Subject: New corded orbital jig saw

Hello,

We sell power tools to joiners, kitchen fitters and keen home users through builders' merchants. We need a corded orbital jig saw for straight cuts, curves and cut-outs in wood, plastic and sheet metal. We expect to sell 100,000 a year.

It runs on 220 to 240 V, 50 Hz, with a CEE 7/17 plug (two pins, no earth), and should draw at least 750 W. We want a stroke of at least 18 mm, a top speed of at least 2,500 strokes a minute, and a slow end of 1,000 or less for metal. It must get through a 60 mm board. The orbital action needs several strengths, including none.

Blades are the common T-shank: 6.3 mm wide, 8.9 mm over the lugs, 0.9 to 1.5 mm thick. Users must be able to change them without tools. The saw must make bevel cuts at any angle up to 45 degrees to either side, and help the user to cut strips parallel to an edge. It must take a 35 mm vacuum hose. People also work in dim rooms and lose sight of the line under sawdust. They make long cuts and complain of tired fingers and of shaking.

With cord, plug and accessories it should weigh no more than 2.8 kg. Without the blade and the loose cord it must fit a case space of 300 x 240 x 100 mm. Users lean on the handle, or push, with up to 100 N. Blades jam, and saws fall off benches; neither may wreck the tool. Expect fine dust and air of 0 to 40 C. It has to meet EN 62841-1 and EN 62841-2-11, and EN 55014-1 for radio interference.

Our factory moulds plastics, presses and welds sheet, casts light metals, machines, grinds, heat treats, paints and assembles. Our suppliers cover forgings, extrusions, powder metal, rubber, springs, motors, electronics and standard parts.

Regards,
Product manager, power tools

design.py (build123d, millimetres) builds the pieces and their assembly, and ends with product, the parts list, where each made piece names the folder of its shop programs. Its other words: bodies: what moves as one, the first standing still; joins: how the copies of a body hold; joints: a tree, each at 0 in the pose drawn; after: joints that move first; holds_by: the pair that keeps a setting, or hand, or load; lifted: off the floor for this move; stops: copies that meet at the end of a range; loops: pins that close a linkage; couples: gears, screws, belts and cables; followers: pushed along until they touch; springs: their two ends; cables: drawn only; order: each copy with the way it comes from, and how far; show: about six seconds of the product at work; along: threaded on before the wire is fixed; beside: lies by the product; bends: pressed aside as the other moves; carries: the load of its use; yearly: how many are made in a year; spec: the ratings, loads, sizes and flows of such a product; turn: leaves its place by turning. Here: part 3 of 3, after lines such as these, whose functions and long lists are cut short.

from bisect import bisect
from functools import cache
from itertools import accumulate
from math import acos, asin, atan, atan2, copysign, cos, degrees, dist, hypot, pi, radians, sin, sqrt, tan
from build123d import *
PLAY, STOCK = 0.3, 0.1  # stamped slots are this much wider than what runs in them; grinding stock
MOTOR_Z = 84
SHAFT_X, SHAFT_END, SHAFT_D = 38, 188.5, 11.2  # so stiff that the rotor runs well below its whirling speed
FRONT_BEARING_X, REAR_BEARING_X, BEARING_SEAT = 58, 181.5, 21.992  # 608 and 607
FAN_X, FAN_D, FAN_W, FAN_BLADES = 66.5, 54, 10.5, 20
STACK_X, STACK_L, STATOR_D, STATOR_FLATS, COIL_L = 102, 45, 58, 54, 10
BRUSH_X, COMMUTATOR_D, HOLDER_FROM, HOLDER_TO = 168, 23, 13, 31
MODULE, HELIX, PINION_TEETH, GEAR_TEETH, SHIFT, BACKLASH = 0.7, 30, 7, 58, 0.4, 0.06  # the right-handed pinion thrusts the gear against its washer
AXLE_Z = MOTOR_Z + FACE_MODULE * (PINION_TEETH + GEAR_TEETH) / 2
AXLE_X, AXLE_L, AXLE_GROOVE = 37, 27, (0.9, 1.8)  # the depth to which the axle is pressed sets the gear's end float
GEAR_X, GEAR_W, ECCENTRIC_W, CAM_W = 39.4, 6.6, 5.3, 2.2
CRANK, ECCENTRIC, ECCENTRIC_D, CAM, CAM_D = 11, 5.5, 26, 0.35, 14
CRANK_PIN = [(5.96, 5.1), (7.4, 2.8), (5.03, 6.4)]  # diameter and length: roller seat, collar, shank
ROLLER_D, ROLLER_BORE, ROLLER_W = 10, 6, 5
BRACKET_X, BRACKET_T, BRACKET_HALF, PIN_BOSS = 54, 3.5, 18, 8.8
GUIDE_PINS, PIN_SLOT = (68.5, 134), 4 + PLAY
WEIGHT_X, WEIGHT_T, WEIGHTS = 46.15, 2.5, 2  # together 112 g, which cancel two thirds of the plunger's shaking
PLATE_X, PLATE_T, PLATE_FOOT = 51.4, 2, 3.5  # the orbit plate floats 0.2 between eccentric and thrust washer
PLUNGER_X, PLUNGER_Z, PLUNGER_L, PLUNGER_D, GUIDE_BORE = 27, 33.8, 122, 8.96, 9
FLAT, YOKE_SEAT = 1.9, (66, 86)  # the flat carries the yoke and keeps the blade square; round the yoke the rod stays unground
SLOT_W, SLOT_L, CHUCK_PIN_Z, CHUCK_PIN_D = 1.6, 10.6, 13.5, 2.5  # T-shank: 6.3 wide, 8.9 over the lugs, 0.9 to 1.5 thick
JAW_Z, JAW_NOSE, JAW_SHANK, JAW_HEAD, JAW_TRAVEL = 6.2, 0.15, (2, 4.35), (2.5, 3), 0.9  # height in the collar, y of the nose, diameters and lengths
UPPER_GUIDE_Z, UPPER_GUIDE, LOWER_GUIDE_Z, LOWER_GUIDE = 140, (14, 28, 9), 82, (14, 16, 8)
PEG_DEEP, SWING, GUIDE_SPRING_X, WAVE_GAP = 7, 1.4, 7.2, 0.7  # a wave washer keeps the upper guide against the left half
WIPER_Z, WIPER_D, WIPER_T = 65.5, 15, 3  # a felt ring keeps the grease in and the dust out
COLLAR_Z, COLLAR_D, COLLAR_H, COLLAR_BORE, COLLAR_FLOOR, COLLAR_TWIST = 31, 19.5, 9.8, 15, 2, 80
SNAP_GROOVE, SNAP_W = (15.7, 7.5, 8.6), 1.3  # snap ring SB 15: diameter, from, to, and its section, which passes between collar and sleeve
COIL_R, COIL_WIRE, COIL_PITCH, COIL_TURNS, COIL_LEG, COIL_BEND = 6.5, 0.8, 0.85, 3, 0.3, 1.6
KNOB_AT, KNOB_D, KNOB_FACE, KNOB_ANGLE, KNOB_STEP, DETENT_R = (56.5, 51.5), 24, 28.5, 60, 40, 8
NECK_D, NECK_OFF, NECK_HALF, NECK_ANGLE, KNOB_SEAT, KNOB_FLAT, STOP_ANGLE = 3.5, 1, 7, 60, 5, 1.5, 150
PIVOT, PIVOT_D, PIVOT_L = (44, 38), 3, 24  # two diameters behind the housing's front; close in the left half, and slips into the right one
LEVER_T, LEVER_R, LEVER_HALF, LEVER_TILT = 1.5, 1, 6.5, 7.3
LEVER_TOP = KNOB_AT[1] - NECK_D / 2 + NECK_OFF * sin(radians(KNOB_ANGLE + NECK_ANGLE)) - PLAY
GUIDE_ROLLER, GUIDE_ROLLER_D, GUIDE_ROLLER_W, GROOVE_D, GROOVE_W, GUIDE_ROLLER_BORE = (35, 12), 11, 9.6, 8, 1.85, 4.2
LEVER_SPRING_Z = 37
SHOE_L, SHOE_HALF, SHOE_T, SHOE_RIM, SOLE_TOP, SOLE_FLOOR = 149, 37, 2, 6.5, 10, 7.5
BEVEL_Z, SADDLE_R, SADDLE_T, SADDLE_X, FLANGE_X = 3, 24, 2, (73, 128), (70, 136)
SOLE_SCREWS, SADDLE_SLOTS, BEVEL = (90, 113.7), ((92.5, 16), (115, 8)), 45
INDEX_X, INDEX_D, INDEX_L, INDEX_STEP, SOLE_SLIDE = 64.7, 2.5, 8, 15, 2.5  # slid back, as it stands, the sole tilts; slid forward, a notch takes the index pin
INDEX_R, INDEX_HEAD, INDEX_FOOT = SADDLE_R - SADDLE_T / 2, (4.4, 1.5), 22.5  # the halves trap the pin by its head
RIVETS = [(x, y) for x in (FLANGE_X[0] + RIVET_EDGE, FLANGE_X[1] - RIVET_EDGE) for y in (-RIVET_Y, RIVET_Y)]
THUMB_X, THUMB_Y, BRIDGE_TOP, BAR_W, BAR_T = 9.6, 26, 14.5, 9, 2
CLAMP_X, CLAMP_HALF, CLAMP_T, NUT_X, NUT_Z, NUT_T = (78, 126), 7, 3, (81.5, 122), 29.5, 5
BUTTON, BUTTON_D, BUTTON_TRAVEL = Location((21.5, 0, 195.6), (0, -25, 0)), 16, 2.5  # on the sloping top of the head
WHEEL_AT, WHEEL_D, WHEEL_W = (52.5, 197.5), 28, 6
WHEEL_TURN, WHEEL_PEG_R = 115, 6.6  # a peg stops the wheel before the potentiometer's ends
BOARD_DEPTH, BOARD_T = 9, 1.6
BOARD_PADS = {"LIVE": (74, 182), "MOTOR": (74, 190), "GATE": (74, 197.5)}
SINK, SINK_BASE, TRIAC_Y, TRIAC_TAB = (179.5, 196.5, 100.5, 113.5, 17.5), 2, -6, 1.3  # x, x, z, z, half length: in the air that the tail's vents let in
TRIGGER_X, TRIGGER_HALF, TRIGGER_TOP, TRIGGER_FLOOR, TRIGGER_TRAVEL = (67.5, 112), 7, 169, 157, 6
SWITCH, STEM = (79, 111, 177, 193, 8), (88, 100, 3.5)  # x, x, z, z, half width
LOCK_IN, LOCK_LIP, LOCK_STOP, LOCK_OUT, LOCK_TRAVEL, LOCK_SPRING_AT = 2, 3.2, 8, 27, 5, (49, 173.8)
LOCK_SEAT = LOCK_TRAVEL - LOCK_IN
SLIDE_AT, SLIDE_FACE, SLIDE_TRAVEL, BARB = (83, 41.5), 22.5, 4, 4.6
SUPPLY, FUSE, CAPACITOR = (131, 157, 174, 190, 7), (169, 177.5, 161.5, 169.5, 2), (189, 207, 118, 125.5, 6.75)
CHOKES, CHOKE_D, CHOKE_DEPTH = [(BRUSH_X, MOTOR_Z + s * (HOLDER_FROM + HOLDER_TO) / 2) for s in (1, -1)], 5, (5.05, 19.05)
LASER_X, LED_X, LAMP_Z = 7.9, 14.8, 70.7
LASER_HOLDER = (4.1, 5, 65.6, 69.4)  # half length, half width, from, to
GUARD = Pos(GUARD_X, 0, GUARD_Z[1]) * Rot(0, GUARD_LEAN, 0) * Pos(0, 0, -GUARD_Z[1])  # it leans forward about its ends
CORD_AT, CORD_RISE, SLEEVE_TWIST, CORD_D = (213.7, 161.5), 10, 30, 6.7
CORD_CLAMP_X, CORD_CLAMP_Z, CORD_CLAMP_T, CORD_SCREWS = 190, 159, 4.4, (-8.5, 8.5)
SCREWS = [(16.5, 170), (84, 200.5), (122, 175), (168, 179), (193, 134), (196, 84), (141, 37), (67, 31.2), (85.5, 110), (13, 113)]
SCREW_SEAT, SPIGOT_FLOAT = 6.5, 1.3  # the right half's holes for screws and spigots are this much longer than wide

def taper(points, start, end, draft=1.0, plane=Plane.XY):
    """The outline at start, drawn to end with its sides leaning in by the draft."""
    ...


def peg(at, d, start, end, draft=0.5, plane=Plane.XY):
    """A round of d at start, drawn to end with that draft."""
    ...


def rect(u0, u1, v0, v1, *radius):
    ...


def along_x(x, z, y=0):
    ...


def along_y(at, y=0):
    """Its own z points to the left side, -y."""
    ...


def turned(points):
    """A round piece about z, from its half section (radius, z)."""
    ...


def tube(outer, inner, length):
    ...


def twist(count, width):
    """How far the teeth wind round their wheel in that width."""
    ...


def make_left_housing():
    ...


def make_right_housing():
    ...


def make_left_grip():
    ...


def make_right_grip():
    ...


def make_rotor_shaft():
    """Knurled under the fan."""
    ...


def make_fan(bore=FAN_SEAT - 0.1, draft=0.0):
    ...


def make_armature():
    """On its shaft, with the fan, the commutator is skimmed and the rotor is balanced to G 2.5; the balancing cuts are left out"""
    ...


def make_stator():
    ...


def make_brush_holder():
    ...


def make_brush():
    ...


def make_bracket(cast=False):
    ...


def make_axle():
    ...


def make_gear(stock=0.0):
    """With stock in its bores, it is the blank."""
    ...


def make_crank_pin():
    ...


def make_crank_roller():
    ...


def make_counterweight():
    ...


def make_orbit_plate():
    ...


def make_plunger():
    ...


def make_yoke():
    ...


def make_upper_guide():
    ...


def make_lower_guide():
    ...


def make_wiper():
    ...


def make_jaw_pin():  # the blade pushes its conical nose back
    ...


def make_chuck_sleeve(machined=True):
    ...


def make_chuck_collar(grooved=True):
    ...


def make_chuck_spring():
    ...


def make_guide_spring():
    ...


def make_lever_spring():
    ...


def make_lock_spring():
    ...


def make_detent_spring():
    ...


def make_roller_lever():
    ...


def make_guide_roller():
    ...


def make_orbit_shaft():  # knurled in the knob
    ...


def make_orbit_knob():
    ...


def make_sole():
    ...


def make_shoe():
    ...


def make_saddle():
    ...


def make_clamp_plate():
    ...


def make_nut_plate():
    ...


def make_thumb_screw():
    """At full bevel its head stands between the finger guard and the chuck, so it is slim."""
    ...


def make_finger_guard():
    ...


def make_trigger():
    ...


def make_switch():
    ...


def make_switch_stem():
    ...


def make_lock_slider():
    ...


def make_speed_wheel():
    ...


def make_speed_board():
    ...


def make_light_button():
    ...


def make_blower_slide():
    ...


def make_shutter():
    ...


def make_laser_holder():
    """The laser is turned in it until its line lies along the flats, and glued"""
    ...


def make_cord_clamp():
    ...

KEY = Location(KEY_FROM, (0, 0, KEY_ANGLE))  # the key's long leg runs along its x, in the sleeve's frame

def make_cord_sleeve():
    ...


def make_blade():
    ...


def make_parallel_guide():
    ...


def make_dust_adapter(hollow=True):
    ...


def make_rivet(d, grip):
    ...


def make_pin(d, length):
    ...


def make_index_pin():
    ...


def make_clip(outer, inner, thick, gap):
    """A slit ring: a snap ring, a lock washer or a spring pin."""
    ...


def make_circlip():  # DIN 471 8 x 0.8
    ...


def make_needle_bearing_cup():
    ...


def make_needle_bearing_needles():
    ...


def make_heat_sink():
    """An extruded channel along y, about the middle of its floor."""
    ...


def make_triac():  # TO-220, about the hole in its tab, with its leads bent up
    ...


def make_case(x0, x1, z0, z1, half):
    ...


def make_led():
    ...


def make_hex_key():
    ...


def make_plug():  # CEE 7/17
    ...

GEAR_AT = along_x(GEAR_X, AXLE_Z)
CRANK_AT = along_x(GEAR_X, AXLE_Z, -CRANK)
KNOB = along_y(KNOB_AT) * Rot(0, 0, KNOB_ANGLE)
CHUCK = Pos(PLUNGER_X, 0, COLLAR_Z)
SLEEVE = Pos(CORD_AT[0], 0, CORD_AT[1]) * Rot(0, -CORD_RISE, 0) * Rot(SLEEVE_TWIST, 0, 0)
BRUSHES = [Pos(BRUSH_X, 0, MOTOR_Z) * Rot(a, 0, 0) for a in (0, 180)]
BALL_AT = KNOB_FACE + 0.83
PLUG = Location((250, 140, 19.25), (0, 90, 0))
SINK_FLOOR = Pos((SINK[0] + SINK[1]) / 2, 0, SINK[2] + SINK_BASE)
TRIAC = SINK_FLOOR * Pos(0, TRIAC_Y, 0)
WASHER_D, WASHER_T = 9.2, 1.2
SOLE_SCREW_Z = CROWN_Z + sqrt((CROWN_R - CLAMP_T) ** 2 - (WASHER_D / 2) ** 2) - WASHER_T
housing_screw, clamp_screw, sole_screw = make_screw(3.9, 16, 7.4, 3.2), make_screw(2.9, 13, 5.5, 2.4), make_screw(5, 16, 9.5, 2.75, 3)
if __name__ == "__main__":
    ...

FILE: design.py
    guide_pin, guide_peg, rivet, thumb_screw = make_pin(4, 16), make_pin(4, 12), make_rivet(3, 4.5), make_thumb_screw()
    holder, brush, brush_spring = make_brush_holder(), make_brush(), Pos(0, 0, 23) * tube(4.4, 3.4, HOLDER_TO - 24)
    assembly = Compound(children=[
        Location() * make_left_housing(),  # Left housing-1
        Location() * make_right_housing(),  # Right housing-1
        Location() * make_left_grip(),  # Left grip-1
        Location() * make_right_grip(),  # Right grip-1
        *[along_y(at, SCREW_SEAT) * Rot(180, 0, 0) * housing_screw for at in SCREWS],  # Housing screw
        along_x(SHAFT_X, MOTOR_Z) * Rot(0, 0, 90 - twist(PINION_TEETH, GEAR_X - SHAFT_X)) * make_rotor_shaft(),  # Rotor shaft-1
        along_x(FAN_X, MOTOR_Z) * make_fan(),  # Fan-1
        along_x(STACK_X, MOTOR_Z) * make_armature(),  # Armature-1
        along_x(STACK_X, MOTOR_Z) * make_stator(),  # Stator-1

        along_x(FRONT_BEARING_X, MOTOR_Z) * tube(12.5, 8, 7),  # Front bearing inner ring-1
        along_x(FRONT_BEARING_X, MOTOR_Z) * tube(22, 12.6, 7),  # Front bearing outer ring-1
        along_x(REAR_BEARING_X, MOTOR_Z) * tube(10.8, 7, 6),  # Rear bearing inner ring-1
        along_x(REAR_BEARING_X, MOTOR_Z) * tube(19, 10.9, 6),  # Rear bearing outer ring-1
        *[at * holder for at in BRUSHES],  # Brush holder
        *[at * brush for at in BRUSHES],  # Brush
        *[at * brush_spring for at in BRUSHES],  # Brush spring
        along_x(BRACKET_X, MOTOR_Z) * make_bracket(),  # Bracket-1
        along_x(AXLE_X, AXLE_Z) * make_axle(),  # Axle-1
        *[along_x(WEIGHT_X + 0.25, z) * guide_pin for z in GUIDE_PINS],  # Guide pin
        along_x(GEAR_X - 0.6, AXLE_Z) * tube(14, 8.05, 0.5),  # Shim-1
        along_x(BRACKET_X - 0.5, AXLE_Z) * tube(22, 8.05, 0.5),  # Thrust washer-1
        along_x(AXLE_X + AXLE_GROOVE[1] - 0.85, AXLE_Z) * make_circlip(),  # Circlip-1
        GEAR_AT * make_gear(),  # Gear-1
        GEAR_AT * Pos(0, 0, 0.2) * make_needle_bearing_cup(),  # Needle bearing cup-1
        GEAR_AT * Pos(0, 0, 0.2) * make_needle_bearing_needles(),  # Needle bearing needles-1
        CRANK_AT * make_crank_pin(),  # Crank pin-1
        CRANK_AT * Pos(0, 0, -CRANK_PIN[1][1] - ROLLER_W - 0.2) * make_crank_roller(),  # Crank roller-1
        *[along_x(WEIGHT_X + k * WEIGHT_T, AXLE_Z) * make_counterweight() for k in range(WEIGHTS)],  # Counterweight
        along_x(PLATE_X, AXLE_Z) * make_orbit_plate(),  # Orbit plate-1
        Pos(PLUNGER_X, 0, PLUNGER_Z) * make_plunger(),  # Plunger-1
        along_x(PLUNGER_X + FLAT + STOCK, AXLE_Z) * make_yoke(),  # Yoke-1
        Pos(PLUNGER_X, 0, UPPER_GUIDE_Z) * make_upper_guide(),  # Upper guide-1
        *[Location((PLUNGER_X, 0, UPPER_GUIDE_Z), (a, 0, 0)) * Pos(0, 0, UPPER_GUIDE[1] / 2 - 6) * guide_peg for a in (90, -90)],  # Guide peg
        Pos(PLUNGER_X, 0, LOWER_GUIDE_Z) * make_lower_guide(),  # Lower guide-1
        along_y((PLUNGER_X, UPPER_GUIDE_Z), UPPER_GUIDE[1] / 2) * Rot(180, 0, 0) * tube(8, 4.2, WAVE_GAP),  # Wave washer-1
        Pos(PLUNGER_X, 0, WIPER_Z) * make_wiper(),  # Wiper-1
        along_x(GUIDE_SPRING_X, LOWER_GUIDE_Z) * make_guide_spring(),  # Guide spring-1
        CHUCK * make_chuck_sleeve(),  # Chuck sleeve-1
        CHUCK * make_chuck_collar(),  # Chuck collar-1
        CHUCK * make_chuck_spring(),  # Chuck spring-1
        CHUCK * Location((0, JAW_NOSE, JAW_Z), (-90, 0, 0)) * make_jaw_pin(),  # Jaw pin-1
        CHUCK * Location((0, 0, SNAP_GROOVE[1] + 0.05), (0, 0, 35)) * make_clip(SNAP_GROOVE[0], SNAP_GROOVE[0] - 2 * SNAP_W, 1, 3),  # Snap ring-1
        along_y((PLUNGER_X, PLUNGER_Z + CHUCK_PIN_Z), 6) * make_clip(CHUCK_PIN_D, 1.5, 12, 0.3),  # Chuck pin-1
        Location() * make_roller_lever(),  # Roller lever-1
        along_y(GUIDE_ROLLER) * make_guide_roller(),  # Guide roller-1
        along_y(GUIDE_ROLLER, -LEVER_HALF) * make_rivet(4, 2 * LEVER_HALF),  # Roller rivet-1
        along_y(PIVOT, PIVOT_L / 2) * make_pin(PIVOT_D, PIVOT_L),  # Pivot pin-1
        Pos(KNOB_AT[0], 0, LEVER_SPRING_Z) * make_lever_spring(),  # Lever spring-1
        KNOB * Rot(0, 0, NECK_ANGLE) * make_orbit_shaft(),  # Orbit shaft-1
        KNOB * Pos(0, 0, KNOB_FACE + 0.15) * make_orbit_knob(),  # Orbit knob-1
        KNOB * Pos(DETENT_R, 0, BALL_AT) * Sphere(1.5),  # Detent ball-1
        KNOB * Pos(DETENT_R, 0, BALL_AT + 1.05) * make_detent_spring(),  # Detent spring-1
        along_y(SLIDE_AT, -SLIDE_FACE - 0.1) * make_blower_slide(),  # Blower slide-1
        Location() * make_shutter(),  # Shutter-1
        GUARD * make_finger_guard(),  # Finger guard-1
        Location() * make_sole(),  # Sole-1
        Location() * make_shoe(),  # Shoe-1
        Location() * make_saddle(),  # Saddle-1
        *[Pos(*at, SOLE_FLOOR + SADDLE_T) * rivet for at in RIVETS],  # Saddle rivet
        *[Pos(THUMB_X, y, BRIDGE_TOP) * thumb_screw for y in (-THUMB_Y, THUMB_Y)],  # Thumb screw
        Location() * make_clamp_plate(),  # Clamp plate-1
        Pos(0, 0, NUT_Z) * make_nut_plate(),  # Nut plate-1
        along_x(INDEX_X, BEVEL_Z + INDEX_R) * make_index_pin(),  # Index pin-1
        *[Pos(x, 0, SOLE_SCREW_Z) * make_clip(WASHER_D, 5.3, WASHER_T, 0.3) for x in SOLE_SCREWS],  # Lock washer
        *[Location((x, 0, SOLE_SCREW_Z), (180, 0, 0)) * sole_screw for x in SOLE_SCREWS],  # Sole screw
        Location() * make_switch(),  # Trigger switch-1
        Location() * make_switch_stem(),  # Trigger switch stem-1
        Location() * make_trigger(),  # Trigger-1
        Location() * make_lock_slider(),  # Lock slider-1
        along_y(LOCK_SPRING_AT, LOCK_SEAT) * make_lock_spring(),  # Lock spring-1
        along_y(WHEEL_AT, -BOARD_DEPTH - BOARD_T) * Rot(180, 0, 0) * make_speed_board(),  # Speed board-1
        along_y(WHEEL_AT, 4.6 - BOARD_DEPTH) * tube(10.3, 6, 4.6),  # Potentiometer-1
        along_y(WHEEL_AT, 4.6 - BOARD_DEPTH) * peg((0, 0), 5.9, 0, 4.4, 0).cut(peg((0, 0), 3, -1, 5, 0) & taper(rect(-2, 2, -2, 1), -1, 5, 0)),  # Potentiometer rotor-1
        SINK_FLOOR * make_heat_sink(),  # Heat sink-1
        TRIAC * make_triac(),  # Triac-1
        TRIAC * Pos(0, 0, TRIAC_TAB) * make_rivet(3, TRIAC_TAB + SINK_BASE),  # Triac rivet-1
        Location() * make_case(*CAPACITOR),  # Capacitor-1
        *[along_y(at) * peg((0, 0), CHOKE_D, *CHOKE_DEPTH, 0) for at in CHOKES],  # Choke
        along_y(WHEEL_AT) * make_speed_wheel(),  # Speed wheel-1
        BUTTON * make_light_button(),  # Light button-1
        BUTTON * taper(rect(-4, 4, -4, 4), -16, -8, 0).cut(taper(rect(-1.55, 1.55, -1.05, 1.05), -12, -7, 0)),  # Light switch-1
        BUTTON * taper(rect(-1.5, 1.5, -1, 1), -12 + BUTTON_TRAVEL, -3.5, 0),  # Light switch stem-1
        Location() * make_case(*SUPPLY),  # Light supply-1
        Location() * make_case(*FUSE),  # Fuse-1
        Location((LED_X, 0, LAMP_Z + 1), (180, 0, 0)) * make_led(),  # Work light-1
        Pos(LASER_X, 0, 64.55) * turned([(0, 0), (3, 0), (3, 6.6), (1.9, 6.6), (1.9, 10), (0, 10)]),  # Line laser-1
        Pos(LASER_X, 0, LASER_HOLDER[2]) * make_laser_holder(),  # Laser holder-1
        SLEEVE * make_cord_sleeve(),  # Cord sleeve-1
        SLEEVE * KEY * make_hex_key(),  # Hex key-1
        along_y((CORD_CLAMP_X, CORD_CLAMP_Z)) * Rot(180, 0, 0) * make_cord_clamp(),  # Cord clamp-1
        *[along_y((CORD_CLAMP_X, CORD_CLAMP_Z + z), CORD_CLAMP_T) * Rot(180, 0, 0) * clamp_screw for z in CORD_SCREWS],  # Clamp screw
        PLUG * make_plug(),  # Plug-1
        Location((103, -181, 0), (0, 0, -126.5)) * make_blade(),  # Blade-1
        Location((107, -127, 0), (0, 0, -126.5)) * make_parallel_guide(),  # Parallel guide-1
        Location((27, -131, 0.95), (0, 0, -118.5)) * Rot(0, 2.15, 0) * make_dust_adapter(),  # Dust adapter-1
    ])


def made(name, material, finish, **more):
    return {name: {"folder": name.lower().replace(" ", "_"), "material": material, "finish": finish, **more}}


def bought(name, sold_as, material=None, finish=None, grams=None, **more):
    return {name: {"bought": sold_as, **({"material": material, "finish": finish, "grams": grams} if material else {}), **more}}


def copies(name, count):
    return [f"{name}-{k + 1}" for k in range(count)]


def spot(place, *point):
    return list((place * Pos(*point)).position)


def lead(finish, *points, d=1.6):
    """A wire through points of the frame."""
    ways = [list((Vector(points[min(k + 1, len(points) - 1)]) - Vector(points[max(k - 1, 0)])).normalized()) for k in range(len(points))]
    return {"d": d, "finish": finish, "through": [["frame", list(p), way] for p, way in zip(points, ways)]}


LIGHT, DARK, STEEL, BLACK, ZINC = "#c3c7ce plastic", "#565c5e plastic", "bright steel", "blackened steel", "zinc steel"
NYLON, CASE_STEEL, ACETAL = "PA6-GF30", "case-hardening steel 16MnCr5", "acetal (POM)"

BRUSH_SET, SWITCH_UNIT, POT_UNIT = "carbon brush 5 x 8 x 12 with spring, in its holder", "power tool trigger switch, 2 poles, 6 A 250 V, 12 N, closes at 2.5 mm", "potentiometer 10 mm, 470k, hollow rotor"
LIGHT_SWITCH, NEEDLES = "latching push switch 8 x 8, 30 V 0.1 A", "drawn cup needle bearing HK0810, 8 x 12 x 10"
X, Y, Z, LEFT, DOWN, FRONT = [1, 0, 0], [0, 1, 0], [0, 0, 1], [0, -1, 0], [0, 0, -1], [-1, 0, 0]


def run(y, *points):
    return [(x, y, z) for x, z in points]


def put(names, way=Y, travel=45, **more):
    return {"put": [names] if isinstance(names, str) else names, "from": way, "travel": travel, **more}


# Wiring: cord, fuse, switch, triac, field coil, choke, brush, armature, brush, choke, field coil, switch, cord, with the capacitor across the switch's two outputs.
# The speed board fires the triac; the lamps have their own supply and switch. The saw is double insulated and has no earth
HANDLE_WAY = [(182.5, 165), (179, 178), (169, 187), (150, 193.3), (128, 196)]
LEG_WAY = [(183.5, 132), (183, 148)]
SWITCH_WAY = [(95, 198), (84, 194.8), (77.5, 194.8)]
LAMP_WAY = [(114, 196), (95, 197), (89, 193.9), (84, 193.8), (79, 193.9), (75, 191)]
HEAD_WAY = [(70, 184), (48, 182.8), (38, 178)]
FRONT_WAY = [(17, 177), (12.3, 174.5), (11.4, 170), (11.8, 163), (13, 150)]
NOSE_WAY = [(11, 130), (7.6, 114), (7.5, 102), (3.8, 90), (3.5, 78), (5, 75.5)]
CORD_END, SWITCH_IN, SWITCH_OUT, SUPPLY_IN = (184, -1.5, CORD_CLAMP_Z), (SWITCH[1], SWITCH[3] - 3), (SWITCH[1], SWITCH[3] - 1), (SUPPLY[0], SUPPLY[3] - 3)
FIELD_X, PADS = STACK_X + STACK_L + COIL_L, {net: (x, -BOARD_DEPTH, z) for net, (x, z) in BOARD_PADS.items()}
LASER_PINS, FUSE_PINS = [(LASER_X, y, LAMP_Z + 3.9) for y in (0.8, -0.8)], [(FUSE[1], 0, z) for z in (FUSE[2] + 1.5, FUSE[3] - 1.5)]
MOTOR_PIN, LIVE_PIN, GATE_PIN = (spot(TRIAC, x, 15, 8) for x in (2.54, 0, -2.54))  # A1, A2, G
CAPACITOR_PINS = [(CAPACITOR[0], y, CAPACITOR[3] - 1.3) for y in (-5, -1.5)]

product = {
    "name": "Corded orbital jig saw",
    "yearly": 100000,
    "pieces": {
        **made("Left housing", NYLON, LIGHT), **made("Right housing", NYLON, LIGHT), **made("Left grip", "TPE", DARK), **made("Right grip", "TPE", DARK),
        **made("Rotor shaft", "alloy steel 42CrMo4", STEEL), **made("Fan", NYLON, "black plastic"), **made("Bracket", "aluminium A380", "aluminium"),
        **made("Axle", "bearing steel 100Cr6", STEEL), **made("Gear", "sintered steel", "steel"), **made("Crank pin", CASE_STEEL, STEEL), **made("Crank roller", CASE_STEEL, STEEL),
        **made("Counterweight", "steel DC01", "steel"), **made("Orbit plate", "steel C45", "steel"), **made("Plunger", CASE_STEEL, STEEL), **made("Yoke", "steel DC01", "steel"),
        **made("Upper guide", "sintered steel", "steel"), **made("Lower guide", "sintered steel", "steel"), **made("Guide spring", "spring steel", "steel"),
        **made("Wiper", "felt", "#d9d4c7 felt"), **made("Jaw pin", "bearing steel 100Cr6", STEEL), **made("Laser holder", "ABS", "black plastic"),
        **made("Chuck sleeve", "alloy steel 42CrMo4", STEEL), **made("Chuck collar", "sintered steel", "steel"), **made("Chuck spring", "spring steel", "steel", flexible=True),
        **made("Roller lever", "steel DC01", BLACK), **made("Guide roller", CASE_STEEL, BLACK), **made("Lever spring", "spring steel", "steel"),
        **made("Orbit shaft", CASE_STEEL, "steel"), **made("Orbit knob", NYLON, DARK), **made("Detent spring", "spring steel", "steel"),
        **made("Blower slide", ACETAL, DARK), **made("Shutter", ACETAL, DARK, flexible=True), **made("Finger guard", "spring steel", ZINC),
        **made("Sole", "aluminium A380", "aluminium"), **made("Shoe", "PP", DARK), **made("Saddle", "steel DC01", ZINC), **made("Clamp plate", "steel C45", ZINC),
        **made("Nut plate", "steel DC01", ZINC, threads=[{"male": False, "d": 5, "pitch": 0.8, "from": [x, 0, 0], "to": [x, 0, NUT_T]} for x in SOLE_SCREWS]),
        **made("Trigger", "PA6", DARK), **made("Lock slider", ACETAL, DARK), **made("Lock spring", "spring steel", "steel"), **made("Speed board", "FR4", "green"),
        **made("Speed wheel", "PA6", DARK), **made("Light button", "ABS", DARK), **made("Cord sleeve", "TPE", DARK), **made("Cord clamp", NYLON, "black plastic"),
        **made("Blade", "spring steel", "steel"), **made("Parallel guide", "steel DC01", ZINC), **made("Dust adapter", "PP", DARK),
        **bought("Housing screw", "TAPPING 3.9x16"), **bought("Clamp screw", "TAPPING 2.9x13"), **bought("Sole screw", "ISO7380 M5x16", finish=BLACK),
        **bought("Lock washer", "spring lock washer M5, DIN 127 B, 5.1 x 9.2 x 1.2", "zinc steel", ZINC, 0.4),
        **bought("Saddle rivet", "RIVET 3x4.5"), **bought("Triac rivet", "RIVET 3x3.3"),
        **bought("Pivot pin", "hardened dowel pin 3 m6 x 24, steel, ISO 8734", "hardened steel, 60 HRC", "ground steel", 1.3),
        **bought("Wave washer", "light wave washer 4.2 x 8 x 0.2, free height 1, 50 N/mm", "spring steel", "steel", 0.06, flexible=True),  # presses with 15 N; drawn flat
        **bought("Index pin", "round head pin 2.5 x 8, steel, DIN 660", "steel", ZINC, 0.4),
        **bought("Roller rivet", "RIVET 4x13"),  # semi-tubular, so that its shank doesn't swell in the roller
        **bought("Chuck pin", "slotted spring pin ISO 8752 2.5 x 12, heavy duty, 4.38 kN", "spring steel", BLACK, 0.3, flexible=True),
        **bought("Guide pin", "hardened dowel pin 4 m6 x 16, steel, ISO 8734", "hardened steel, 60 HRC", "ground steel", 1.6),
        **bought("Guide peg", "hardened dowel pin 4 m6 x 12, steel, ISO 8734", "hardened steel, 60 HRC", "ground steel", 1.2),
        **bought("Front bearing inner ring", "BEARING 608"), **bought("Front bearing outer ring", "BEARING 608"),
        **bought("Rear bearing inner ring", "BEARING 607"), **bought("Rear bearing outer ring", "BEARING 607"), **bought("Detent ball", "BALL 3"),
        **bought("Needle bearing cup", NEEDLES, "case-hardened sheet steel", STEEL, 1.7), **bought("Needle bearing needles", NEEDLES, "bearing steel 100Cr6", STEEL, 1.4),
        **bought("Shim", "shim ring 8 x 14 x 0.5, steel, DIN 988", "steel", "steel", 0.4), **bought("Thrust washer", "hardened thrust washer 8 x 22 x 0.5", "spring steel", "steel", 1.3),
        **bought("Circlip", "shaft circlip DIN 471 8 x 0.8, groove 7.6 x 0.9", "spring steel", BLACK, 0.2, flexible=True),
        **bought("Snap ring", "bore snap ring SB 15, section 1.3 x 1", "spring steel", BLACK, 0.5, flexible=True),
        **bought("Armature", "wound armature with commutator, universal motor 230 V 850 W, 35 x 45", "steel and copper", "copper", 375),  # on a glass-epoxy sleeve
        **bought("Stator", "wound field, universal motor 230 V 850 W, 58 x 45", "steel and copper", "steel", 570),
        **bought("Brush holder", BRUSH_SET, "bakelite", "black plastic", 3), **bought("Brush", BRUSH_SET, "carbon graphite", "black", 0.8),
        **bought("Brush spring", BRUSH_SET, "spring steel", "steel", 0.2, flexible=True),
        **bought("Thumb screw", "knurled thumb screw M4 x 8, slim head 6.5 x 16.5", "steel", ZINC, 4.8, threads=[{"male": True, "d": 4, "pitch": 0.7, "from": [0, 0, 0], "to": [0, 0, -8]}]),
        **bought("Trigger switch", SWITCH_UNIT, "pa6", "black plastic", 20), **bought("Trigger switch stem", SWITCH_UNIT, "pa6", "black plastic", 2),
        **bought("Potentiometer", POT_UNIT, "pa6", "black plastic", 0.8), **bought("Potentiometer rotor", POT_UNIT, "pa6", "white plastic", 0.1),
        **bought("Light switch", LIGHT_SWITCH, "pa66", "black plastic", 0.8), **bought("Light switch stem", LIGHT_SWITCH, "pom", "white plastic", 0.1),
        **bought("Light supply", "potted, isolated LED driver 230 V to 3 V, limited to 60 mA", "pa6", "black plastic", 10),
        **bought("Fuse", "sub-miniature fuse T 5 A 250 V, 8.5 x 8 x 4, radial leads", "pa66", "brown plastic", 0.5),
        **bought("Triac", "triac BTA16-600BW, 16 A 600 V, TO-220 with insulated tab", "copper and epoxy", "black plastic", 2.3),  # 3.2 W at full load: 105 C in air of 40 C
        **bought("Heat sink", "heat sink for TO-220, 35 x 17 x 13, 17 K/W", "aluminium", "black", 6.3),
        **bought("Capacitor", "suppression capacitor X2 0.22 uF 275 V, 18 x 13.5 x 7.5", "pbt", "yellow plastic", 2.5),
        **bought("Choke", "suppression choke 3 uH 4 A, 5 x 14, sleeved", "ferrite and copper", "black plastic", 1.3),
        **bought("Work light", "LED 5", finish="clear"), **bought("Line laser", "line laser module 6 x 10, 3 V 1 mW", "brass", "brass", 1.5),
        **bought("Hex key", "hexagon key 3 mm", "steel", ZINC, 6),
        **bought("Plug", "moulded two-pin mains plug, CEE 7/17 contour, on 2 m of cord 2 x 1 mm2", "pvc", DARK, 160),
    },
    "bodies": {
        "frame": ["Left housing-1"],
        "rotor": ["Rotor shaft-1", "Fan-1", "Armature-1", "Front bearing inner ring-1", "Rear bearing inner ring-1"],
        "gear": ["Gear-1", "Needle bearing cup-1", "Crank pin-1"],
        "crank roller": ["Crank roller-1"],
        "counterweight": copies("Counterweight", WEIGHTS),
        "orbit plate": ["Orbit plate-1"],
        "guides": ["Upper guide-1", *copies("Guide peg", 2), "Lower guide-1", "Wave washer-1", "Wiper-1"],
        "plunger": ["Plunger-1", "Yoke-1", "Chuck sleeve-1", "Chuck pin-1", "Chuck spring-1"],
        "collar": ["Chuck collar-1", "Snap ring-1"],
        "jaw": ["Jaw pin-1"],
        "lever": ["Roller lever-1", "Roller rivet-1"],
        "roller": ["Guide roller-1"],
        "knob": ["Orbit knob-1", "Orbit shaft-1", "Detent spring-1"],
        "ball": ["Detent ball-1"],
        "slide": ["Blower slide-1", "Shutter-1"],
        "sole": ["Sole-1", "Shoe-1", "Saddle-1", *copies("Saddle rivet", 4), *copies("Thumb screw", 2)],
        "trigger": ["Trigger-1", "Trigger switch stem-1"],
        "lock": ["Lock slider-1"],
        "wheel": ["Speed wheel-1", "Potentiometer rotor-1"],
        "button": ["Light button-1", "Light switch stem-1"],
    },
    "joins": [
        ["Left grip-1", "Left housing-1", "overmould"], ["Right grip-1", "Right housing-1", "overmould"],
        *([name, "Rotor shaft-1", "press"] for name in ("Fan-1", "Armature-1", "Front bearing inner ring-1", "Rear bearing inner ring-1")),
        *([name, "Bracket-1", "press"] for name in ("Axle-1", "Guide pin-1", "Guide pin-2", "Front bearing outer ring-1")),
        ["Needle bearing cup-1", "Gear-1", "press"], ["Crank pin-1", "Gear-1", "press"],
        ["Yoke-1", "Plunger-1", "weld"],  # projection welded, then case hardened as one
        ["Chuck pin-1", "Plunger-1", "press"], ["Chuck pin-1", "Chuck sleeve-1", "press"],
        *([name, "Upper guide-1", "press"] for name in copies("Guide peg", 2)),
        ["Orbit knob-1", "Orbit shaft-1", "press"], ["Trigger-1", "Trigger switch stem-1", "press"],
        ["Potentiometer-1", "Speed board-1", "solder"], ["Line laser-1", "Laser holder-1", "glue"], ["Light button-1", "Light switch stem-1", "press"],
        ["Blower slide-1", "Shutter-1", "snap"], ["Shoe-1", "Sole-1", "snap"], ["Hex key-1", "Cord sleeve-1", "snap"],
    ],
    "joints": [
        {"name": "motor", "type": "hinge", "on": "frame", "moves": "rotor", "at": [FRONT_BEARING_X, 0, MOTOR_Z], "axis": FRONT},
        {"name": "crank", "type": "hinge", "on": "frame", "moves": "gear", "at": [GEAR_X, 0, AXLE_Z], "axis": X},
        {"name": "crank roller", "type": "hinge", "on": "gear", "moves": "crank roller", "at": spot(CRANK_AT, 0, 0, -5.5), "axis": X},
        {"name": "balance", "type": "slide", "on": "frame", "moves": "counterweight", "at": [WEIGHT_X, 0, AXLE_Z], "axis": Z, "range": [-ECCENTRIC, ECCENTRIC]},
        {"name": "orbit lift", "type": "slide", "on": "frame", "moves": "orbit plate", "at": [PLATE_X, 0, AXLE_Z], "axis": DOWN, "range": [0, 2 * CAM]},
        {"name": "swing", "type": "hinge", "on": "frame", "moves": "guides", "at": [PLUNGER_X, 0, UPPER_GUIDE_Z], "axis": Y, "range": [0, SWING]},
        {"name": "stroke", "type": "slide", "on": "guides", "moves": "plunger", "at": [PLUNGER_X, 0, AXLE_Z], "axis": Z, "range": [-CRANK, CRANK]},
        {"name": "chuck", "type": "hinge", "on": "plunger", "moves": "collar", "at": [PLUNGER_X, 0, COLLAR_Z], "axis": Z, "range": [0, COLLAR_TWIST]},
        {"name": "jaw", "type": "slide", "on": "plunger", "moves": "jaw", "at": spot(CHUCK, 0, 3, JAW_Z), "axis": Y, "range": [0, JAW_TRAVEL], "after": {"chuck": COLLAR_TWIST}},
        {"name": "orbit", "type": "hinge", "on": "frame", "moves": "lever", "at": [PIVOT[0], 0, PIVOT[1]], "axis": Y, "range": [0, LEVER_TILT]},
        {"name": "roller", "type": "hinge", "on": "lever", "moves": "roller", "at": [GUIDE_ROLLER[0], 0, GUIDE_ROLLER[1]], "axis": Y},
        {"name": "orbit setting", "type": "hinge", "on": "frame", "moves": "knob", "at": spot(KNOB, 0, 0, KNOB_FACE), "axis": LEFT, "range": [0, 3 * KNOB_STEP],
         "holds_by": ["Detent ball-1", "Left housing-1"]},
        {"name": "detent", "type": "slide", "on": "knob", "moves": "ball", "at": spot(KNOB, DETENT_R, 0, BALL_AT), "axis": LEFT, "range": [0, 0.7]},
        {"name": "blower", "type": "slide", "on": "frame", "moves": "slide", "at": [SLIDE_AT[0], -SLIDE_FACE, SLIDE_AT[1]], "axis": FRONT, "range": [0, SLIDE_TRAVEL],
         "holds_by": ["Shutter-1", "Left housing-1"]},
        {"name": "bevel", "type": "turn-slide", "on": "frame", "moves": "sole", "at": [100, 0, BEVEL_Z], "axis": X, "range": {"slide": [-SOLE_SLIDE, 0], "turn": [-BEVEL, BEVEL]},
         "lifted": True, "holds_by": ["Clamp plate-1", "Saddle-1"]},
        {"name": "trigger", "type": "slide", "on": "frame", "moves": "trigger", "at": [sum(STEM[:2]) / 2, 0, SWITCH[2]], "axis": Z, "range": [0, TRIGGER_TRAVEL]},
        {"name": "lock-on", "type": "slide", "on": "frame", "moves": "lock", "at": [LOCK_SPRING_AT[0], -LOCK_OUT, LOCK_SPRING_AT[1]], "axis": Y, "range": [0, LOCK_TRAVEL],
         "after": {"trigger": TRIGGER_TRAVEL}},
        {"name": "speed", "type": "hinge", "on": "frame", "moves": "wheel", "at": [WHEEL_AT[0], 0, WHEEL_AT[1]], "axis": Y, "range": [-WHEEL_TURN, WHEEL_TURN],
         "holds_by": ["Potentiometer rotor-1", "Potentiometer-1"]},
        {"name": "light", "type": "slide", "on": "frame", "moves": "button", "at": spot(BUTTON, 0, 0, 0), "axis": list(-Plane(BUTTON).z_dir), "range": [0, BUTTON_TRAVEL]},
    ],
    "stops": [{"joint": joint, "at": at, "between": pair} for joint, ends, pair in (
        ("bevel.turn", (-BEVEL, BEVEL), ["Saddle-1", "Sole screw-1"]), ("bevel.slide", (-SOLE_SLIDE, 0), ["Saddle-1", "Left housing-1"]),
        ("jaw", (0,), ["Jaw pin-1", "Plunger-1"]), ("jaw", (JAW_TRAVEL,), ["Jaw pin-1", "Chuck collar-1"]), ("orbit setting", (0, 3 * KNOB_STEP), ["Orbit knob-1", "Left housing-1"]),
        ("chuck", (0, COLLAR_TWIST), ["Chuck collar-1", "Chuck sleeve-1"]), ("blower", (0, SLIDE_TRAVEL), ["Blower slide-1", "Left housing-1"]),
        ("speed", (-WHEEL_TURN, WHEEL_TURN), ["Speed wheel-1", "Right housing-1"]), ("lock-on", (0,), ["Lock slider-1", "Left housing-1"]),
        ("lock-on", (LOCK_TRAVEL,), ["Lock slider-1", "Right housing-1"]), ("trigger", (0,), ["Trigger-1", "Left housing-1"])) for at in ends],
    "couples": [{"follows": "crank", "drive": "motor", "ratio": PINION_TEETH / GEAR_TEETH, "between": ["Gear-1", "Rotor shaft-1"]}],
    "loops": [
        {"between": ["plunger", "crank roller"], "type": "slot", "at": spot(CRANK_AT, 0, 0, -5.5), "axis": X, "along": Y},
        {"between": ["counterweight", "gear"], "type": "slot", "at": [WEIGHT_X + WEIGHT_T / 2, ECCENTRIC, AXLE_Z], "axis": X, "along": Y},
        {"between": ["orbit plate", "gear"], "type": "slot", "at": [PLATE_X + PLATE_T / 2, 0, AXLE_Z + CAM], "axis": X, "along": Y},
    ],
    "followers": [{"joint": "orbit", "between": ["Roller lever-1", "Orbit plate-1", "Orbit shaft-1"], "toward": -1},
                  {"joint": "detent", "between": ["Detent ball-1", "Left housing-1"], "toward": -1}],
    "bends": [["Shutter-1", "Left housing-1"]],
    "springs": [
        {"copy": "Guide spring-1", "from": ["frame", [GUIDE_SPRING_X, 0, LOWER_GUIDE_Z]], "to": ["guides", [PLUNGER_X - LOWER_GUIDE[0] / 2, 0, LOWER_GUIDE_Z]]},
        {"copy": "Lever spring-1", "from": ["frame", [KNOB_AT[0], 0, LEVER_SPRING_Z]], "to": ["lever", [KNOB_AT[0], 0, LEVER_TOP - LEVER_T]]},
        {"copy": "Lock spring-1", "from": ["frame", [LOCK_SPRING_AT[0], LOCK_SEAT, LOCK_SPRING_AT[1]]], "to": ["lock", [LOCK_SPRING_AT[0], 1.5 - LOCK_OUT, LOCK_SPRING_AT[1]]]},
        {"copy": "Detent spring-1", "from": ["knob", spot(KNOB, DETENT_R, 0, KNOB_FACE + 6.75)], "to": ["ball", spot(KNOB, DETENT_R, 0, BALL_AT + 1.05)]},
        {"copy": "Chuck spring-1", "from": ["plunger", spot(CHUCK, COIL_R, COIL_BEND, 6.9)], "to": ["collar", spot(CHUCK, COIL_R, -COIL_BEND, 0.6)]},
    ],
    "cables": [
        lead(DARK, CORD_END, (198, -1, CORD_CLAMP_Z), spot(SLEEVE, -5, 0, 0), spot(SLEEVE, 31, 0, 0), (285, 0, 162), (325, 0, 138), (355, 25, 75), (365, 90, 15),
             (345, 135, 14), spot(PLUG, 0, 0, 62), d=CORD_D),
        lead("brown plastic", CORD_END, (181, -0.5, 162), FUSE_PINS[0]), lead("brown plastic", FUSE_PINS[1], (180, -2, 170), *run(-4.8, *HANDLE_WAY[1:], SWITCH_IN)),
        lead("blue plastic", CORD_END, *run(-3, *HANDLE_WAY, SWITCH_IN)),
        lead("brown plastic", *run(-1.2, SWITCH_OUT, *HANDLE_WAY[::-1], *LEG_WAY[::-1]), (184, -4.5, 126.5), CAPACITOR_PINS[0]),
        lead("brown plastic", CAPACITOR_PINS[0], (183, -5, 123), (183.5, -4, 117), (187.5, 4, 114.5), LIVE_PIN),
        lead("black plastic", MOTOR_PIN, (190.5, 12, 113.5), (185, 13.5, 115), (180.5, 10, 116.5), (178, 4, 118.5), (170, -4, 119.5), (161, -9, 115), (158.8, -12, 109), (FIELD_X, -12, MOTOR_Z + 19)),
        *(lead("black plastic", (FIELD_X, -5, z + s * 1.5), (161, -9, z + s * 3), (163.5, -15, z + s * 3), (x - 1.8, -17.5, z + s * 1.8)) for (x, z), s in zip(CHOKES, (1, -1))),
        *(lead("black plastic", (x + 1.8, -7, z + s * 1.8), (x + 3.3, -7.5, z + s * 3.5), (x + 4, -5, z + s * 5.5), d=1.2) for (x, z), s in zip(CHOKES, (1, -1))),
        lead("blue plastic", (FIELD_X, 12, MOTOR_Z - 19), (160, 15, 68), (158, 21, MOTOR_Z), (158.3, 17, 106), (161, 9, 115), (170, 0, 119.5), (180, -1.5, 120.3), (183.5, -1.5, 123.5), CAPACITOR_PINS[1]),
        lead("blue plastic", CAPACITOR_PINS[1], (184.5, -0.5, 126.5), *run(0.6, *LEG_WAY, *HANDLE_WAY, SWITCH_OUT)),
        *(lead(colour, pin, (pin[0] - 0.5, y + 6, 115.5), (183, y + 2, 120), *run(y, *LEG_WAY, *HANDLE_WAY), (110, y - 4, 199), *run(y - 6.2, *SWITCH_WAY), (73.5, y - 7, PADS[net][2]), PADS[net], d=1.5)
          for colour, pin, y, net in (("black plastic", MOTOR_PIN, 2.2, "MOTOR"), ("brown plastic", LIVE_PIN, 3.7, "LIVE"), ("white plastic", GATE_PIN, 5.2, "GATE"))),
        *(lead(colour, *run(y, SWITCH_IN, SUPPLY_IN), d=1.2) for colour, y in (("brown plastic", -4.8), ("blue plastic", -3))),
        lead("red plastic", *run(5.8, SUPPLY_IN, *LAMP_WAY, *HEAD_WAY), spot(BUTTON, 3, 3, -16), d=1),
        lead("red plastic", spot(BUTTON, -3, -1, -16), *run(-1, (23, 176.5), *FRONT_WAY, *NOSE_WAY), LASER_PINS[0], d=1),
        lead("black plastic", *run(7, SUPPLY_IN, *LAMP_WAY), *run(7, *HEAD_WAY), *run(-2.2, (27, 174.5), *FRONT_WAY, *NOSE_WAY), LASER_PINS[1], d=1),
        *(lead(colour, pin, (LASER_X + 2.5, pin[1], 75.3), (LED_X + x - 0.8, pin[1], 75.4), (LED_X + x, 0, LAMP_Z + 3.5), d=1) for colour, pin, x in zip(("red plastic", "black plastic"), LASER_PINS, (-1.2, 1.2))),
    ],
    "order": [
        put(["Left housing-1"]), put("Left grip-1", LEFT),
        {"group": "rotor", "steps": [put("Rotor shaft-1"), put("Fan-1", FRONT), put("Armature-1", X, 110), put(["Front bearing inner ring-1", "Front bearing outer ring-1"], FRONT),
                                     put(["Rear bearing inner ring-1", "Rear bearing outer ring-1"], X)]},
        {"group": "crank", "steps": [put("Gear-1"), put(["Needle bearing cup-1", "Needle bearing needles-1"], FRONT), put("Crank pin-1", FRONT)]},

        {"group": "plunger", "steps": [put("Plunger-1"), put("Yoke-1", X), put("Lower guide-1", DOWN, 60), put("Upper guide-1", Z), put("Guide peg-1", LEFT), put("Guide peg-2"),
                                       put("Wave washer-1"), put("Wiper-1", DOWN, 50),
                                       put("Chuck sleeve-1", DOWN), put("Chuck pin-1"), put("Jaw pin-1"), put("Chuck spring-1", DOWN), put("Chuck collar-1", DOWN), put("Snap ring-1", Z, 12)]},

        {"group": "drive", "steps": [put("Bracket-1"), put(["Axle-1", *copies("Guide pin", 2)], FRONT), put("Thrust washer-1", FRONT),
                                     put("Orbit plate-1", FRONT), put("Counterweight-2", FRONT), put("Counterweight-1", FRONT), put("@crank", FRONT), put("Shim-1", FRONT), put("Circlip-1", FRONT),
                                     put("@rotor", X, lead=360 / twist(PINION_TEETH, 1), at=[SHAFT_X, 0, MOTOR_Z]), put("Stator-1", X, 110),
                                     put("Crank roller-1", FRONT), put("@plunger", FRONT)]},
        {"group": "lever", "steps": [put("Roller lever-1"), put("Guide roller-1", FRONT), put("Roller rivet-1")]},
        {"group": "switch", "steps": [put(["Trigger switch-1", "Trigger switch stem-1"]), put("Trigger-1", DOWN)]},
        {"group": "speed control", "steps": [put("Speed board-1"), put(["Potentiometer-1", "Potentiometer rotor-1"]), put("Speed wheel-1")]},
        {"group": "triac", "steps": [put("Heat sink-1"), put("Triac-1", Z), put("Triac rivet-1", Z)]},
        {"group": "laser", "steps": [put("Laser holder-1"), put("Line laser-1", Z)]},
        {"group": "light switch", "steps": [put(["Light switch-1", "Light switch stem-1"]), put("Light button-1", list(Plane(BUTTON).z_dir))]},
        {"group": "right half", "steps": [put("Right housing-1"), put("Right grip-1")]},
        {"group": "sole", "steps": [put("Sole-1"), put("Saddle-1", Z), put(copies("Saddle rivet", 4), Z), put(copies("Thumb screw", 2), Z)]},
        put("Shutter-1"), put("Blower slide-1", LEFT), put("Orbit shaft-1", travel=70), put("Pivot pin-1"),
        put("@lever", turn={"at": [PIVOT[0], 0, PIVOT[1]], "axis": Y, "angle": 10}), put("Lever spring-1"), put(copies("Choke", 2)),
        *(put([f"{name}-{k}" for name in ("Brush holder", "Brush", "Brush spring")]) for k in (1, 2)),
        put("@drive", travel=80, aside={"Brush-1": [0, 0, 0.5], "Brush-2": [0, 0, -0.5]}),  # the brushes are held back against their springs while the commutator passes
        put("Guide spring-1"),
        put(["Nut plate-1", "Index pin-1", "Finger guard-1", "Work light-1", "Light supply-1", "Fuse-1", "Capacitor-1", "Cord sleeve-1", "Lock slider-1"]), put("Lock spring-1"),
        put("@laser"), put("@triac"), put("@switch"), put("@speed control"), put("@light switch"), put("Plug-1"), put("Cord clamp-1"), put(copies("Clamp screw", 2)),
        put("@right half", travel=60), put(copies("Housing screw", len(SCREWS))),
        put("Detent ball-1", LEFT), put("Detent spring-1", LEFT), put("Orbit knob-1", LEFT),
        put("@sole", DOWN), put("Clamp plate-1", DOWN), put(copies("Lock washer", 2), DOWN), put(copies("Sole screw", 2), DOWN), put("Shoe-1", DOWN), put("Hex key-1", list(Plane(SLEEVE).z_dir)),
        put(["Blade-1", "Parallel guide-1", "Dust adapter-1"], Z),
    ],
    "show": [{"move": {"light": BUTTON_TRAVEL}, "seconds": 0.3}, {"light": True, "move": {"light": 0, "speed": 90}, "seconds": 0.7}, {"move": {"trigger": TRIGGER_TRAVEL}, "seconds": 0.4},
             {"move": {"lock-on": LOCK_TRAVEL}, "seconds": 0.3}, {"move": {"motor": 5 * 360 * GEAR_TEETH / PINION_TEETH}, "seconds": 4, "steady": True},
             {"move": {"lock-on": 0}, "seconds": 0.2}, {"move": {"trigger": 0}, "seconds": 0.3}],
    "beside": ["Blade-1", "Parallel guide-1", "Dust adapter-1"],
    "carries": [{"on": ["Left grip-1", "Right grip-1"], "newtons": 100}],
    "spec": {"volts": 230, "watts": 850, "grams": 2300, "loads": [{"joint": "crank", "newton_metres": 5}, {"joint": "stroke", "newtons": 450}]},  # loads: with the blade jammed
}
